**Kick-off memo: swivel castor for hand trolleys**

Our trolley customers buy fixed castors from us and want a matching swivel castor, so that a loaded trolley can be steered by one person. It bolts under the frame by a plate. No brake is needed. Plan for 100,000 a year.

**Must fit**
- Four M8 bolts, on either 80 x 60 or 77 x 60 mm centres.
- Frame pads of 120 x 95 mm. The pads are flat, so nothing may stand above the mounting face.
- 155 mm (+/- 2) from floor to mounting face, unloaded, to match the fixed castors.
- Free turning through a full circle, within 115 mm of the swivel axis.

**Must do**
- Carry 160 kg rolling at walking pace (4 km/h) and 320 kg standing.
- Cross door sills, which drag the wheel back with half its rolling load.
- Cross lift gaps and drain grids: wheel at least 110 mm in diameter and 30 mm wide.
- Start easily by hand after a loaded weekend, run quietly over tile joints, and leave no marks.
- Keep at least 3 mm between the tread and any part of the frame around it, so that grit does not jam the wheel.
- No more than 0.3 mm of axial play in the swivel when new. Customers shake it before they buy.
- Weigh no more than 1.4 kg.

**Surroundings**
Workshops, stores and loading bays, -10 to +40 C, with dust, damp floors and splashes, but no hosing down. Grease must stay off the floor.

**Our means**
We are a medium-sized fittings maker with machining, welding, presswork, cold forming, assembly, and rubber and plastics moulding (plastic walls up to 4 mm). Regular suppliers cover castings, forgings, heat treatment, plating, painting, bar, tube, bearings and fasteners.

Please come back with a layout, the reasons for it, and an honest list of what it meets and what still needs testing.

**Design reasoning**

**What the castor has to hold**

1. **Design loads.** 160 kg rolling is 1,570 N and 320 kg standing is 3,140 N. A sill adds 785 N backwards at the axle, a resultant of about 1,760 N.

**Fitting a wheel under 155 mm**

2. **Wheel 125 x 36 mm.** A 150 mm wheel would leave 5 mm for the swivel head. A 110 mm wheel is allowed but drops deeper into gaps. With 125 mm the head gets 30 mm. The legs stand 45 mm apart, 4.5 mm clear of the tread on each side.

3. **Axle 41 mm behind the swivel axis.** The 115 mm limit would allow about 52 mm, but the standing load would then tilt the head with 163 N m instead of 3,140 x 0.041 = 129 N m. At 25 mm, a side push at the floor would steer with 40% less moment.

**Keeping the fork on its plate**

4. **Two ball rows, with the fork between them.** The wheel load acts outside any ball circle that fits. A single row would need a radius over 41 mm, and its track would run into the fixing bolts' heads. So 28 upper balls run on a 55 mm circle and 22 lower balls on a 44 mm circle, all 6 mm. One more ball fits in neither row. At a sill the lower row carries about (1,570 x 13.5 + 785 x 81) / 49.5 = 1.7 kN, taken at the outermost balls.

5. **Tracks pressed into the structure.** Separate hardened rings would add pieces and height. Plate, fork and race cup are 3 mm S355, cased against dents from the balls. The grooves have a 3.2 mm radius for a 3 mm ball radius, and their flanks centre the fork.

6. **Cup clamped metal to metal.** The race cup is riveted hard against the plate's dish, so the riveting force bypasses the balls. Each ball has 0.05 mm at either track, which makes 0.2 mm of axial play over both rows. The pressed heights of plate, fork and cup vary by +/- 0.125 mm each, about +/- 0.22 mm combined, so with cups of one height heads would range from a trace of preload to about 0.4 mm of play. The cup is therefore pressed to three heights 0.2 mm apart. They cover 0.2 + 0.125 = 0.325 mm either way, and plate and fork together need at most 0.25. Cups are sorted by measured height into 0.05 mm classes and matched to each head's gauged plate and fork. Half a class on either side, and 0.01 mm for each of three gaugings, leave 2 x 0.025 + 3 x 0.01 = 0.08 mm of error, so the play is 0.12 to 0.28 mm before any shift from riveting.

7. **A solid kingpin, riveted.** A bolt and nut would need locking against years of shaking. The cup pries on its 11.5 mm contact radius, so the pin pulls about 1.7 x 33.5 / 11.5 = 5 kN. Over a 12.2 mm shank that is 43 MPa. Its head ends 4.5 mm below the mounting face.

8. **One drawn fork.** A bent strap welded to a race ring would bring weld distortion to the tracks. One shell has both tracks, a round skirt and two flat legs. Its deck passes 12 mm under the plate, clear of the fixing bolts' heads.

9. **A dust guard that turns with the fork.** It sits on the crown's shoulder, and its 0.8 mm lip presses 0.3 mm against the plate. This also holds it down, without fasteners.

**Quiet, but no flat spot after a weekend**

10. **Hard tread, rubber inside.** A rubber tyre is quiet but flattens under a parked load. A solid polyamide wheel rolls easily but rattles. I put a polyamide ring on the floor and 16.5 mm of rubber between it and a polyamide hub. At 3,140 N the rubber sees 3,140 / (53 x 31) = 1.9 MPa. Grooves in its faces give it room to bulge. Twelve hub keys and a groove in the tread back up the bond; the groove stops the tread from sliding sideways, not from turning.

11. **Needle rollers.** A plain bore on a 12 mm sleeve would drag with about 0.2 x 1,570 x 6 / 62.5 = 30 N per castor at 160 kg. Two ball bearings would roll well but need two seats in line, where rollers need one bore reamed straight through. Nine 4 x 34.8 mm rollers run directly between the sleeve and the hub's bore. Ten would leave only 0.6 mm of cage between seats.

12. **Sleeve clamped by the axle bolt.** At 20 N m an M8 bolt pulls about 20 / (0.2 x 0.008) = 12.5 kN. Friction at the sleeve's two ends would then hold 2 x 0.15 x 12.5 = 3.75 kN, above the standing load. If the friction coefficient falls below about 0.13, the sleeve can slip until the bolt bears in its holes. The sleeve is oiled and the nut's locking uses up some torque, so the slip load has to be measured, and the torque reset if it falls short.

13. **Two end caps.** They keep cage and rollers in the bore and snap under lips in the rubber. The hub cannot have these lips: its mould encloses the rim on both sides, so they would not strip.

**How each piece is made**

- **Top plate, fork, race cup:** blanked, pressed or drawn, pierced after forming, cased, zinc plated. They need one thickness and generous bends. Shims in the race cup's tool set its three heights.
- **Kingpin:** cold headed in C10C steel, plated, and riveted at assembly.
- **Hub, end caps (PA6), roller cage (acetal), dust guard (TPE):** injection moulded, with draft and even walls.
- **Tread:** turned from cast PA6 tube. Its 19.5 mm section is far beyond our 4 mm moulding limit.
- **Damping ring:** natural rubber, cured between the primed hub and tread.
- **Axle sleeve:** cut from cold-drawn 12 x 1.8 mm tube, blackened and oiled. Zinc would not last under the rollers.
- **Bought:** balls, rollers, an M8 x 65 class 8.8 bolt and a self-locking nut.

**Order of assembly**

1. Cure the rubber, let the wheel cool, then ream the hub's bore true to the tread.
2. Stand the greased rollers in one cage half and push on the other.
3. Snap in one end cap, slide in the bearing, snap in the second cap and push the sleeve through.
4. Gauge the plate and fork and pick the cup that matches them. Stand the kingpin on its head. Lay on the plate upside down, then the grease, upper balls and dust guard.
5. Lower the fork, add grease, lower balls and cup, and rivet.
6. Put the wheel between the legs, fit the bolt and tighten the nut.

**Check against the brief**

| Target | Verdict |
|---|---|
| 100,000 a year | Processes suit it; turning the tread and curing the rubber are the slow steps. Not costed |
| Bolt patterns | Met: 9 mm slots take both |
| Pad 120 x 95, nothing above the face | Met: plate 105 x 85 mm |
| Height 155 +/- 2 mm | Met as drawn: 155 |
| Full circle within 115 mm | Met: about 104 mm |
| Wheel at least 110 x 30 mm | Met: 125 x 36 |
| 3 mm around the tread | Met at rest: 4.5 - 1.2 / 2 = 3.9 mm with a dry wheel floated over. How far bearing play and rubber let the tread lean under a side push has to be worked out |
| 160 kg rolling, sills | To be tested: the busiest roller takes 4/9 of the load, about 750 MPa on the sleeve at a sill, with first yield near 900. The fork, the ball tracks and wear need a load test |
| 320 kg standing | Not shown: about 1,000 MPa on the sleeve, above first yield, so long parking may leave slight marks there and in moist polyamide. The sleeve must get a hardened surface, and creep in the hub's bore be worked out, before the load test |
| Swivel play 0.3 mm | Not yet shown: 0.2 mm as drawn, 0.12 to 0.28 in production with matched cups, which leaves riveting only 0.02. What riveting adds has to be measured before release |
| 1.4 kg | Met: about 1.2 kg |
| Easy start, quiet, no marks | To be tested, also after a loaded weekend: the parked rubber creeps and can leave the tread off centre |
| -10 to +40 C, dust, splashes, grease kept in | To be tested; the guard wipes but is not watertight, and the lower ball row has no seal, nor has the gap between end caps and sleeve. Each needs one if grease gets out or grit gets in |

**Weak spots and open points**

- Three pressed heights set the swivel play, so every plate, fork and race cup has to be gauged after plating, and cups of every class kept in stock. Riveting may still shift the play; if the first lot shows a steady shift, the cups are picked from another class to suit.
- The wheel's side float is 1.0 mm as drawn. Dry wheels may have up to 0.2 mm more, and moisture later takes about 0.3 mm off.
- The fixing bolts go in with their heads below, with the fork turned aside.
- The sleeve is as long as the legs are apart, so the wheel enters the fork with no room as drawn. The tolerances of both must still be set so that it slips in and the bolt closes the gap.
- The cage's mould halves shut on each other at only 0.5 degrees, which will wear the tool.

design.py (build123d, millimetres) builds the pieces and their assembly, and ends with product, the parts list, where each made piece names the folder of its shop programs. Its other words: bodies: what moves as one, the first standing still; joins: how the copies of a body hold; joints: a tree, each at 0 in the pose drawn; order: each copy with the way it comes from, and how far; show: about six seconds of the product at work; stands: false if it is held, hung or bolted down; mounted: what a wall, door or bench holds; set: formed after fitting; carries: the load of its use; yearly: how many are made in a year; spec: the ratings, loads, sizes and flows of such a product.

FILE: design.py
"""Plate-mounted swivel castor with a 125 mm sandwich wheel."""
from math import asin, atan2, cos, radians, sin, tan

from build123d import *


HEIGHT, OFFSET = 155, 41  # mounting face over the floor; axle from the swivel axis, toward +x
WHEEL_R, WHEEL_W = 62.5, 36
PLATE_TURN, BOLT_TURN = -4, 45
DRAFT = 0.75

# Swivel head: z = 0 is the mounting face.
PLATE_L, PLATE_W, PLATE_T, PLATE_CORNER = 105, 85, 3, 12
SLOT_D, SLOT_OUTER, SLOT_INNER, SLOT_ACROSS = 9, 80, 77, 60
SLOT_L = SLOT_D + (SLOT_OUTER - SLOT_INNER) / 2
SLOTS = GridLocations((SLOT_OUTER + SLOT_INNER) / 2, SLOT_ACROSS, 2, 2)
STEP_TOP_R, STEP_FOOT_R, STEP_Z = 39, 32, -3.1  # the foot of the step is the outer shoulder of the ball track
DISH_R, DISH_Z, PLATE_BEND = 14, -8, 3

# Two rows of loose balls in pressed tracks
BALL_D, BALL_PLAY, TRACK = 6, 0.05, 3.2
TRACK_SHIFT = TRACK - BALL_D / 2 - BALL_PLAY  # from a ball's centre to the centre of its wider track
UPPER_R, UPPER_Z, UPPER_BALLS = 27.5, -8, 28
LOWER_R, LOWER_Z, LOWER_BALLS = 22, -15.5, 22

# Fork
FORK_T, CROWN_R, SHOULDER, SHOULDER_Z = 3, 37.5, 5, -14.5
SKIRT_R, LEDGE_TOP_Z, LEDGE_FOOT_Z = 38, -16.5, -19.5  # a slight ledge runs round between crown and skirt
CROWN_HOLE, CROWN_DISH_R, CROWN_DISH_Z = 36, 12, -12  # dished before piercing, so the lip turns down
LEG_GAP, DECK_Z, DECK_R, DECK_BEND, BLEND = 45, -15, 48.5, 5, 2
LEG_OUT = LEG_GAP / 2 + FORK_T
AXLE_Z = WHEEL_R - HEIGHT
AXLE_HOLE = 8.4
SKIRT_BACK_Z, SKIRT_SLOPE = -23, 47  # the skirt's lower edge falls from the back to the foot
LEG_TOP_X, FOOT_X, FOOT_Z, FOOT_CORNER = 43.5, 55.5, AXLE_Z - 10, 8

# Race cup
CUP_T, CUP_FLAT_R, CUP_D, CUP_BEND = 3, 11.5, 54, 6
CUP_Z = DISH_Z - PLATE_T  # riveted hard against the plate: the pressed heights leave the swivel its 0.2 of play
CUP_STEP = 0.2  # between the three heights the cup is pressed to, to match each head's gauged plate and fork

# Kingpin: a solid rivet with a dished head; PIN_D is its shank before riveting
PIN_HEAD_D, PIN_HEAD_H, PIN_EDGE = 24, 3.5, 1.5
DIMPLE_D, DIMPLE_FLOOR_D, DIMPLE_DEPTH = 19, 9, 1.5
PIN_D, PIN_HOLE, PIN_TAIL_D, PIN_TAIL_H = 12, 12.2, 18, 5
PIN_GRIP = PLATE_T + CUP_T

# Dust guard: it sits astride the crown's shoulder, held down by its own lip, which wipes the plate
GUARD_R, GUARD_WALL, GUARD_BOTTOM = 38, 1.5, -10.5
GUARD_BORE, GUARD_FLANGE_Z = 63, -8
LIP_R, LIP_T, LIP_ROOT_Z, LIP_SQUEEZE = 40, 0.8, -5, 0.3  # drawn free
GUARD_TOP = LIP_SQUEEZE - PLATE_T

# Wheel: z runs along the axle, from the middle of the tread toward the nut.
SIDE = WHEEL_W / 2
TREAD_BORE_R, TREAD_CROWN, TREAD_EDGE = 43, 1, 3
GROOVE_R, GROOVE_W, GROOVE_DEPTH = 34, 4, 3
LOCK_W, LOCK_DEPTH = 6, 3  # a groove in the tread's bore, which the rubber fills

SLEEVE_D, SLEEVE_BORE, LEAD_IN, EDGE_BREAK = 12, 8.4, 0.5, 0.3
ROLLER_D, ROLLER_L, ROLLERS, ROLLER_PLAY = 4, 34.8, 9, 0.05
ROLLER_R = (SLEEVE_D + ROLLER_D) / 2 + ROLLER_PLAY
BORE_R = ROLLER_R + ROLLER_D / 2 + ROLLER_PLAY
# The cage is two like halves, pushed on from the ends; lips inside and outside keep each roller in its seat
CAGE_IN_R, CAGE_OUT_R, CAGE_L, CAGE_DRAFT = 6.7, 9.8, 19.6, 0.5
POCKET_D, POCKET_L, LIP_GAP = 4.4, 17.6, 3.6  # at the mouth

# End caps close the hub's faces and keep the cage in
CAP_R, CAP_EDGE, CAP_FLAT_R = 24.5, 1, 13
SIDE_FLOAT, CAP_WALL, CAP_HOLE, CAP_PLAY = 1, 2, 12.8, 0.1
CAP_Z = (LEG_GAP - SIDE_FLOAT) / 2
BARB_Z, BARB_H, BARB_LAND, BARB_BACK = 15.5, 0.5, 0.4, 0.15  # each snaps under a lip of the rubber
GATE_GAP = 25  # degrees without barb, where the gate is cut flush and its vestige stays clear of the hub

# Ribbed hub, its rim buried in the rubber, and its keys
HUB_R, HUB_SIDE, HUB_WALL, HUB_RIBS, HUB_RIB_T = 26.5, 13.5, 3.2, 12, 2.2
RIM_R, RIM_Z = CAP_R + BARB_H, BARB_Z  # a plain collar on each side of the rim centres the cap by its barb
HUB_L = 2 * (CAP_Z - CAP_WALL)
KEYS, KEY_L, KEY_W, KEY_H = 12, 6, 3, 3

# ISO 4014 M8 x 65 bolt with a plain shank, class 8.8, tightened to 20 N m
BOLT_D, BOLT_L, BOLT_THREAD_L, BOLT_PITCH = 8, 65, 22, 1.25
HEX_AF, BOLT_HEAD_H, BOLT_FACE_D, BOLT_FACE_H = 13, 5.3, 11.6, 0.5
NUT_H, NUT_COLLAR_D, NUT_COLLAR_H = 6.8, 12.2, 2.4

# Top faces of the round pressings, from the axis outward: centre (r, z) and radius of each bend,
# positive where the centre lies above the sheet. The first and last entries are the ends.
PLATE_BENDS = [(0, DISH_Z, 0),
               (DISH_R, DISH_Z + PLATE_BEND, PLATE_BEND),
               (UPPER_R, UPPER_Z - TRACK_SHIFT, -TRACK - PLATE_T),
               (STEP_FOOT_R, STEP_Z + PLATE_BEND, PLATE_BEND),
               (STEP_TOP_R, -PLATE_BEND - PLATE_T, -PLATE_BEND - PLATE_T),
               (PLATE_L, 0, 0)]
CROWN_BENDS = [(0, CROWN_DISH_Z, 0),
               (CROWN_DISH_R, CROWN_DISH_Z + FORK_T, FORK_T),
               (LOWER_R, LOWER_Z - TRACK_SHIFT, -TRACK - FORK_T),
               (UPPER_R, UPPER_Z + TRACK_SHIFT, TRACK),
               (CROWN_R - SHOULDER, SHOULDER_Z, -SHOULDER),
               (CROWN_R + FORK_T, LEDGE_TOP_Z, FORK_T),
               (SKIRT_R - SHOULDER, LEDGE_FOOT_Z, -SHOULDER),
               (SKIRT_R, -HEIGHT, 0)]
CUP_BENDS = [(0, CUP_Z, 0),
             (CUP_FLAT_R, CUP_Z - CUP_BEND, -CUP_BEND),
             (LOWER_R, LOWER_Z + TRACK_SHIFT, TRACK),
             (CUP_D, 0, 0)]

ON_BASE = (Align.CENTER, Align.CENTER, Align.MIN)


def under(bends, depth=0):
    """The round body that fills a pressing from below, up to depth under its top face."""
    circles = [(Vector(r, z), radius + depth) for r, z, radius in bends]
    with BuildPart() as body:
        with BuildSketch(Plane.XZ):
            with BuildLine():
                flats = []
                for (a, ra), (b, rb) in zip(circles, circles[1:]):
                    slope = atan2((b - a).Y, (b - a).X) - asin((rb - ra) / (b - a).length)
                    down = Vector(sin(slope), -cos(slope))
                    flats.append(Line(a + down * ra, b + down * rb))
                for before, after in zip(flats, flats[1:]):
                    TangentArc(before @ 1, after @ 0, tangent=before % 1)
                start, end = flats[0] @ 0, flats[-1] @ 1
                Polyline(end, (end.X, -2 * HEIGHT), (0, -2 * HEIGHT), start)
            make_face()
        revolve(axis=Axis.Z)
    return body.part


def make_top_plate():
    with BuildPart() as plate:
        with BuildSketch():
            RectangleRounded(PLATE_L, PLATE_W, PLATE_CORNER)
            with SLOTS:
                SlotOverall(SLOT_L, SLOT_D, mode=Mode.SUBTRACT)
        extrude(amount=HEIGHT, both=True)
        add(under(PLATE_BENDS), mode=Mode.INTERSECT)
        add(under(PLATE_BENDS, PLATE_T), mode=Mode.SUBTRACT)
        Hole(PIN_HOLE / 2)
    return plate.part


def fork_form(depth=0):
    """The drawn fork before trimming, filled up to depth under its outer face: a round cup with a square nose."""
    with BuildPart() as form:
        add(under(CROWN_BENDS, depth))
        with BuildSketch(Plane.YZ) as nose:
            with Locations((0, DECK_Z - depth)):
                Rectangle(2 * (LEG_OUT - depth), 2 * HEIGHT + DECK_Z - depth, align=(Align.CENTER, Align.MAX))
            fillet(nose.vertices().group_by(Axis.Y)[-1], DECK_BEND - depth)
        extrude(amount=2 * SKIRT_R)
        seam = form.edges(Select.NEW).filter_by_position(Axis.Z, -1.5 * HEIGHT, 0).filter_by_position(Axis.X, 1, SKIRT_R)
        fillet(seam, BLEND + depth)
    return form.part


def make_fork():
    heel_x = (SKIRT_BACK_Z - FOOT_Z) / tan(radians(SKIRT_SLOPE)) - SKIRT_R
    back = Vector(-SKIRT_R, SKIRT_BACK_Z) + Vector(-1, 0).rotate(Axis.Z, -SKIRT_SLOPE)
    with BuildPart() as fork:
        with BuildSketch(Plane.XZ) as side:  # outline of skirt and legs
            Polygon((back.X, 0), back, (heel_x, FOOT_Z), (FOOT_X, FOOT_Z), (LEG_TOP_X, DECK_Z - DECK_BEND),
                    (LEG_TOP_X, 0), align=None)
            fillet(side.vertices().group_by(Axis.Y)[0], FOOT_CORNER)
            with Locations((OFFSET, AXLE_Z)):
                Circle(AXLE_HOLE / 2, mode=Mode.SUBTRACT)
        extrude(amount=SKIRT_R + 1, both=True)
        with BuildSketch():  # round front edge of the deck
            with BuildLine():
                lip = ThreePointArc((LEG_TOP_X, DECK_BEND - LEG_OUT), (DECK_R, 0), (LEG_TOP_X, LEG_OUT - DECK_BEND))
                Line(lip @ 1, lip @ 0)
            make_face()
        extrude(amount=DECK_Z - DECK_BEND)
        add(fork_form(), mode=Mode.INTERSECT)
        add(fork_form(FORK_T), mode=Mode.SUBTRACT)
        Hole(CROWN_HOLE / 2)
    return fork.part


def make_race_cup(step=0):
    """The middle height, or with step -1 or 1 the cup whose track lies lower or higher against its flat."""
    bends = [(r, z + step * CUP_STEP * (r > CUP_FLAT_R), radius) for r, z, radius in CUP_BENDS]
    with BuildPart() as cup:
        Cylinder(CUP_D / 2, HEIGHT)
        add(under(bends), mode=Mode.INTERSECT)
        add(under(bends, CUP_T), mode=Mode.SUBTRACT)
        Hole(PIN_HOLE / 2)
    return cup.part


def make_kingpin(shank_d=PIN_HOLE, tail_d=PIN_TAIL_D, tail_h=PIN_TAIL_H):
    """As riveted, with the shank swollen to fill both holes; z = 0 is the underside of the head."""
    floor, end = PIN_HEAD_H - DIMPLE_DEPTH, -PIN_GRIP - tail_h
    with BuildPart() as pin:
        with BuildSketch(Plane.XZ) as half:
            Polygon((0, end), (shank_d / 2, end), (shank_d / 2, 0), (PIN_HEAD_D / 2, 0), (PIN_HEAD_D / 2, PIN_HEAD_H),
                    (DIMPLE_D / 2, PIN_HEAD_H), (DIMPLE_FLOOR_D / 2, floor), (0, floor), align=None)
            with Locations((0, end)):
                Rectangle(tail_d / 2, tail_h, align=Align.MIN)
            corners = half.vertices().filter_by(lambda v: v.X > 0)
            fillet(corners.filter_by(lambda v: v.Y > 0) + corners.group_by(Axis.Y)[0], PIN_EDGE)
        revolve(axis=Axis.Z)
    return pin.part


def make_dust_guard():
    lean, inside = tan(radians(DRAFT)) * (LIP_ROOT_Z - GUARD_BOTTOM), GUARD_R - GUARD_WALL
    with BuildPart() as guard:
        with BuildSketch(Plane.XZ):
            Polygon((GUARD_BORE / 2, GUARD_BOTTOM), (GUARD_R - lean, GUARD_BOTTOM), (GUARD_R, LIP_ROOT_Z),
                    (LIP_R, GUARD_TOP - LIP_SQUEEZE), (LIP_R, GUARD_TOP), (LIP_R - LIP_T, GUARD_TOP),
                    (inside + lean, LIP_ROOT_Z - LIP_SQUEEZE), (inside, GUARD_FLANGE_Z), (GUARD_BORE / 2, GUARD_FLANGE_Z), align=None)
        revolve(axis=Axis.Z)
        add(under(CROWN_BENDS), mode=Mode.SUBTRACT)
    return guard.part


def make_hub():
    lean = tan(radians(DRAFT)) * RIM_Z
    boss = BORE_R + HUB_WALL
    with BuildPart() as hub:
        with BuildSketch(Plane.XZ):
            Polygon((BORE_R, 0), (HUB_R + lean, 0), (HUB_R, RIM_Z), (RIM_R, RIM_Z),
                    (RIM_R, HUB_SIDE), (boss - lean / 2, HUB_SIDE), (boss - lean, HUB_L / 2),
                    (BORE_R + LEAD_IN, HUB_L / 2), (BORE_R, HUB_L / 2 - LEAD_IN), align=None)
        revolve(axis=Axis.Z)
        with BuildSketch(Plane.XY.offset(HUB_SIDE)) as pockets:
            Circle(HUB_R - HUB_WALL)
            Circle(boss, mode=Mode.SUBTRACT)
            with PolarLocations(HUB_R / 2, HUB_RIBS):
                Rectangle(HUB_R, HUB_RIB_T, mode=Mode.SUBTRACT)
            fillet(pockets.vertices(), 1)
        extrude(amount=HUB_WALL / 2 - HUB_SIDE, taper=DRAFT, mode=Mode.SUBTRACT)
        with BuildSketch():  # keys that lock the rubber
            with PolarLocations(HUB_R, KEYS):
                RectangleRounded(2 * KEY_H, KEY_L, 1)
        extrude(amount=KEY_W / 2)
        mirror(about=Plane.XY)
    return hub.part


def make_tread():
    edge = WHEEL_R - TREAD_CROWN
    with BuildPart() as tread:
        with BuildSketch(Plane.XZ) as section:
            with BuildLine():
                ThreePointArc((edge, -SIDE), (WHEEL_R, 0), (edge, SIDE))
                Polyline((edge, SIDE), (TREAD_BORE_R, SIDE), (TREAD_BORE_R, -SIDE), (edge, -SIDE))
            make_face()
            fillet(section.vertices().group_by(Axis.X)[-1], TREAD_EDGE)
            with Locations((TREAD_BORE_R, 0)):
                Rectangle(2 * LOCK_DEPTH, LOCK_W, mode=Mode.SUBTRACT)
        revolve(axis=Axis.Z)
    return tread.part


def make_damping_ring():
    with BuildPart() as ring:
        with BuildSketch(Plane.XZ):
            Polygon((HUB_R, 0), (TREAD_BORE_R + LOCK_DEPTH, 0), (TREAD_BORE_R + LOCK_DEPTH, LOCK_W / 2), (TREAD_BORE_R, LOCK_W / 2),
                    (TREAD_BORE_R, SIDE), (CAP_R, SIDE), (CAP_R, RIM_Z + BARB_BACK), (RIM_R, RIM_Z), (HUB_R, RIM_Z), align=None)
            with Locations((GROOVE_R, SIDE)):
                SlotOverall(2 * GROOVE_DEPTH, GROOVE_W, rotation=90, mode=Mode.SUBTRACT)
            mirror(about=Plane.XZ)
        revolve(axis=Axis.Z)
        add(make_hub(), mode=Mode.SUBTRACT)
    return ring.part


def make_end_cap():
    inside, skirt, foot = HUB_L / 2, CAP_R - CAP_PLAY, HUB_SIDE + 2 * CAP_PLAY
    lean = tan(radians(DRAFT)) * (SIDE - foot)
    with BuildPart() as cap:
        with BuildSketch(Plane.XZ) as section:
            Polygon((CAP_HOLE / 2, CAP_Z), (CAP_HOLE / 2, inside), (CAP_FLAT_R, inside),
                    (skirt - CAP_WALL - lean, SIDE + CAP_EDGE - CAP_WALL * 3 / 4), (skirt - CAP_WALL, foot), (skirt, foot),
                    (skirt, BARB_Z + BARB_BACK), (skirt - lean, SIDE + CAP_EDGE), (CAP_FLAT_R, CAP_Z), align=None)
            fillet(section.vertices().sort_by_distance((CAP_FLAT_R, CAP_Z, 0))[0], CAP_FLAT_R)
        revolve(axis=Axis.Z)
        with BuildSketch(Plane.XZ.rotated((0, 0, GATE_GAP / 2))):  # barb
            Polygon((skirt, foot), (skirt + BARB_H, BARB_Z - BARB_LAND), (skirt + BARB_H, BARB_Z),
                    (skirt, BARB_Z + BARB_BACK), align=None)
        revolve(axis=Axis.Z, revolution_arc=360 - GATE_GAP)
    return cap.part


def make_roller_cage():
    lean = tan(radians(CAGE_DRAFT)) * CAGE_L
    with BuildPart() as cage:
        with BuildSketch(Plane.XZ):
            Polygon((CAGE_IN_R, 0), (CAGE_OUT_R, 0), (CAGE_OUT_R - lean, CAGE_L), (CAGE_IN_R - lean, CAGE_L), align=None)
        revolve(axis=Axis.Z)
        with BuildSketch():
            with PolarLocations(ROLLER_R, ROLLERS):
                Circle(POCKET_D / 2)
                Rectangle(POCKET_D, LIP_GAP)
        extrude(amount=POCKET_L, taper=CAGE_DRAFT, mode=Mode.SUBTRACT)
    return cage.part


def make_axle_sleeve():
    with BuildPart() as sleeve:
        Cylinder(SLEEVE_D / 2, LEG_GAP)
        chamfer(sleeve.edges().filter_by(GeomType.CIRCLE), LEAD_IN)
        Hole(SLEEVE_BORE / 2)
    return sleeve.part


def make_ball():
    with BuildPart() as ball:
        Sphere(BALL_D / 2)
    return ball.part


def make_roller():
    with BuildPart() as roller:
        Cylinder(ROLLER_D / 2, ROLLER_L)
        chamfer(roller.edges().filter_by(GeomType.CIRCLE), EDGE_BREAK)
    return roller.part


def hexagon(height):
    """A bolt head or nut body on z = 0, its upper corners chamfered at 30 degrees."""
    face_r = 0.48 * HEX_AF
    with BuildPart() as body:
        with BuildSketch():
            RegularPolygon(HEX_AF / 2, 6, major_radius=False)
        extrude(amount=height)
        Cone(face_r + height / tan(radians(30)), face_r, height, align=ON_BASE, mode=Mode.INTERSECT)
    return body.part


def make_axle_bolt():
    with BuildPart() as bolt:
        Cylinder(BOLT_D / 2, BOLT_L, align=(Align.CENTER, Align.CENTER, Align.MAX))
        chamfer(bolt.edges().sort_by(Axis.Z)[0], 2 * EDGE_BREAK)
        Cylinder(BOLT_FACE_D / 2, BOLT_FACE_H, align=ON_BASE)
        with Locations((0, 0, BOLT_FACE_H)):
            add(hexagon(BOLT_HEAD_H - BOLT_FACE_H))
    return bolt.part


def make_axle_nut():
    with BuildPart() as nut:
        add(hexagon(NUT_H))
        Cylinder(NUT_COLLAR_D / 2, NUT_H + NUT_COLLAR_H, align=ON_BASE)
        fillet(nut.edges().sort_by(Axis.Z)[-1], 1)
        Hole(BOLT_D / 2)
    return nut.part


if __name__ == "__main__":
    head = Location((0, 0, HEIGHT))
    axle = Location((OFFSET, 0, WHEEL_R), (-90, 0, 0))
    ball, roller, cage, cap = make_ball(), make_roller(), make_roller_cage(), make_end_cap()
    assembly = Compound(children=[
        head * Rot(0, 0, PLATE_TURN) * make_top_plate(),  # Top plate-1
        head * Pos(0, 0, DISH_Z) * make_kingpin(),  # Kingpin-1
        head * make_race_cup(),  # Race cup-1
        head * make_fork(),  # Fork-1
        head * make_dust_guard(),  # Dust guard-1
        *[head * Pos(0, 0, UPPER_Z) * place * ball for place in PolarLocations(UPPER_R, UPPER_BALLS)],  # Upper ball
        *[head * Pos(0, 0, LOWER_Z) * place * ball for place in PolarLocations(LOWER_R, LOWER_BALLS)],  # Lower ball
        axle * make_hub(),  # Hub-1
        axle * make_damping_ring(),  # Damping ring-1
        axle * make_tread(),  # Tread-1
        axle * cage,  # Roller cage-1
        axle * Rot(180, 0, 0) * cage,  # Roller cage-2
        *[axle * place * roller for place in PolarLocations(ROLLER_R, ROLLERS)],  # Roller
        axle * cap,  # End cap-1
        axle * Rot(180, 0, 0) * cap,  # End cap-2
        axle * make_axle_sleeve(),  # Axle sleeve-1
        axle * Location((0, 0, -LEG_OUT), (180, 0, BOLT_TURN)) * make_axle_bolt(),  # Axle bolt-1
        axle * Pos(0, 0, LEG_OUT) * make_axle_nut(),  # Axle nut-1
    ])

upper_balls = [f"Upper ball-{n + 1}" for n in range(UPPER_BALLS)]
lower_balls = [f"Lower ball-{n + 1}" for n in range(LOWER_BALLS)]
rollers = [f"Roller-{n + 1}" for n in range(ROLLERS)]
UP, DOWN, NEAR, FAR = [0, 0, 1], [0, 0, -1], [0, -1, 0], [0, 1, 0]
RATED_N, STATIC_N = 1570, 3140

product = {
    "name": "Swivel castor with plate, 125 mm sandwich wheel",
    "yearly": 100000,
    "pieces": {
        # The three pressings are of normalised S355 strip (0.2 % C), which takes a case and loses no strength in the furnace
        "Top plate": {"folder": "top_plate", "material": "structural steel S355", "finish": "zinc steel"},
        "Fork": {"folder": "fork", "material": "structural steel S355", "finish": "zinc steel"},
        "Race cup": {"folder": "race_cup", "material": "structural steel S355", "finish": "zinc steel"},
        "Kingpin": {"folder": "kingpin", "material": "cold-heading steel C10C", "finish": "zinc steel", "set": True},
        "Dust guard": {"folder": "dust_guard", "material": "TPE", "finish": "#909094 plastic"},
        "Hub": {"folder": "hub", "material": "PA6", "finish": "#f0f1f6 plastic"},
        # 70 to 75 Shore A, bonded with a primer; the grade names neither
        "Damping ring": {"folder": "damping_ring", "material": "rubber NR", "finish": "black rubber"},
        # The solid ring is too thick for the shop's moulding (4 mm walls), so it is turned from cast tube
        "Tread": {"folder": "tread", "material": "PA6", "finish": "#f0f1f6 plastic"},
        "End cap": {"folder": "end_cap", "material": "PA6", "finish": "#f0f1f6 plastic"},
        "Roller cage": {"folder": "roller_cage", "material": "acetal (POM)", "finish": "white plastic"},
        # Cold-drawn precision tube E355+C, which yields at over 500 MPa
        "Axle sleeve": {"folder": "axle_sleeve", "material": "structural steel S355", "finish": "blackened steel"},
        # Both ball rows and the rollers are packed with grease, which is left off
        "Upper ball": {"bought": f"BALL {BALL_D}"},
        "Lower ball": {"bought": f"BALL {BALL_D}"},
        "Roller": {"bought": f"needle roller {ROLLER_D} x {ROLLER_L}, hardened and ground",
                   "material": "bearing steel 100Cr6", "finish": "steel", "grams": 3.4},
        "Axle bolt": {"bought": f"hexagon bolt ISO 4014 M{BOLT_D}x{BOLT_L}, class 8.8", "material": "bolt steel 23MnB4",
                      "finish": "zinc steel", "grams": 31,
                      "threads": [{"male": True, "d": BOLT_D, "pitch": BOLT_PITCH,
                                   "from": [0, 0, BOLT_THREAD_L - BOLT_L], "to": [0, 0, -BOLT_L]}]},
        "Axle nut": {"bought": f"ISO10511 M{BOLT_D}", "finish": "zinc steel"},
    },

    "bodies": {
        "plate": ["Top plate-1", "Kingpin-1", "Race cup-1"],
        "fork": ["Fork-1", "Dust guard-1", "Axle sleeve-1", "Axle bolt-1", "Axle nut-1", *upper_balls, *lower_balls],
        "wheel": ["Hub-1", "Damping ring-1", "Tread-1", "End cap-1", "End cap-2", "Roller cage-1", "Roller cage-2", *rollers],
    },
    "joins": [
        ["Kingpin-1", "Top plate-1", "stake"], ["Kingpin-1", "Race cup-1", "stake"],
        ["Damping ring-1", "Hub-1", "overmould"], ["Damping ring-1", "Tread-1", "overmould"],
        ["End cap-1", "Damping ring-1", "snap"], ["End cap-2", "Damping ring-1", "snap"],
    ],
    "joints": [
        {"name": "swivel", "type": "hinge", "on": "plate", "moves": "fork", "at": [0, 0, HEIGHT + UPPER_Z], "axis": UP},
        {"name": "wheel", "type": "hinge", "on": "fork", "moves": "wheel", "at": [OFFSET, 0, WHEEL_R], "axis": NEAR},
    ],

    "order": [
        # The head is built upside down over the standing kingpin, so that the balls lie in their tracks
        {"put": ["Kingpin-1"]},
        {"put": ["Top plate-1"], "from": DOWN, "travel": 20},
        *[{"put": [copy], "from": DOWN, "travel": 20} for copy in upper_balls],
        {"put": ["Dust guard-1"], "from": DOWN, "travel": 20},
        {"put": ["Fork-1"], "from": DOWN, "travel": 30},
        *[{"put": [copy], "from": DOWN, "travel": 100} for copy in lower_balls],
        {"put": ["Race cup-1"], "from": DOWN, "travel": 100},
        {"group": "bearing", "steps": [
            {"put": ["Roller cage-1"]},
            {"put": rollers, "from": NEAR, "travel": 20},
            {"put": ["Roller cage-2"], "from": NEAR, "travel": 20}]},
        {"group": "wheel", "steps": [
            {"put": ["Tread-1"]},
            {"put": ["Hub-1"], "from": NEAR, "travel": 45},
            {"put": ["Damping ring-1"], "from": NEAR, "travel": 45},
            {"put": ["End cap-1"], "from": FAR, "travel": 15},
            {"put": ["@bearing"], "from": NEAR, "travel": 50},
            {"put": ["End cap-2"], "from": NEAR, "travel": 15},
            {"put": ["Axle sleeve-1"], "from": NEAR, "travel": 50}]},
        {"put": ["@wheel"], "from": DOWN, "travel": 90},
        {"put": ["Axle bolt-1"], "from": NEAR, "travel": 70},
        {"put": ["Axle nut-1"], "from": FAR, "travel": 20},
    ],
    "show": [{"move": {"wheel": 360}, "seconds": 1.5},
             {"move": {"swivel": 180, "wheel": 720}, "seconds": 2.5},
             {"move": {"swivel": 360, "wheel": 1080}, "seconds": 2}],
    "stands": False,
    "mounted": ["Top plate-1"],
    "carries": [{"on": ["Tread-1"], "newtons": RATED_N, "way": UP, "at": [OFFSET, 0, 0]}],
    "spec": {"size": [None, None, HEIGHT], "grams": 1200, "mates": [["Top plate-1", f"holes {SLOT_OUTER}x{SLOT_ACROSS}"]],
             "loads": [{"on": "Tread-1", "newtons": STATIC_N, "way": UP, "at": [OFFSET, 0, 0]},
                       # a kerb drags the loaded wheel back with half its load
                       {"on": "Axle sleeve-1", "newtons": round(1.12 * RATED_N), "way": [0.5, 0, 1], "at": [OFFSET, 0, WHEEL_R]}]},
}
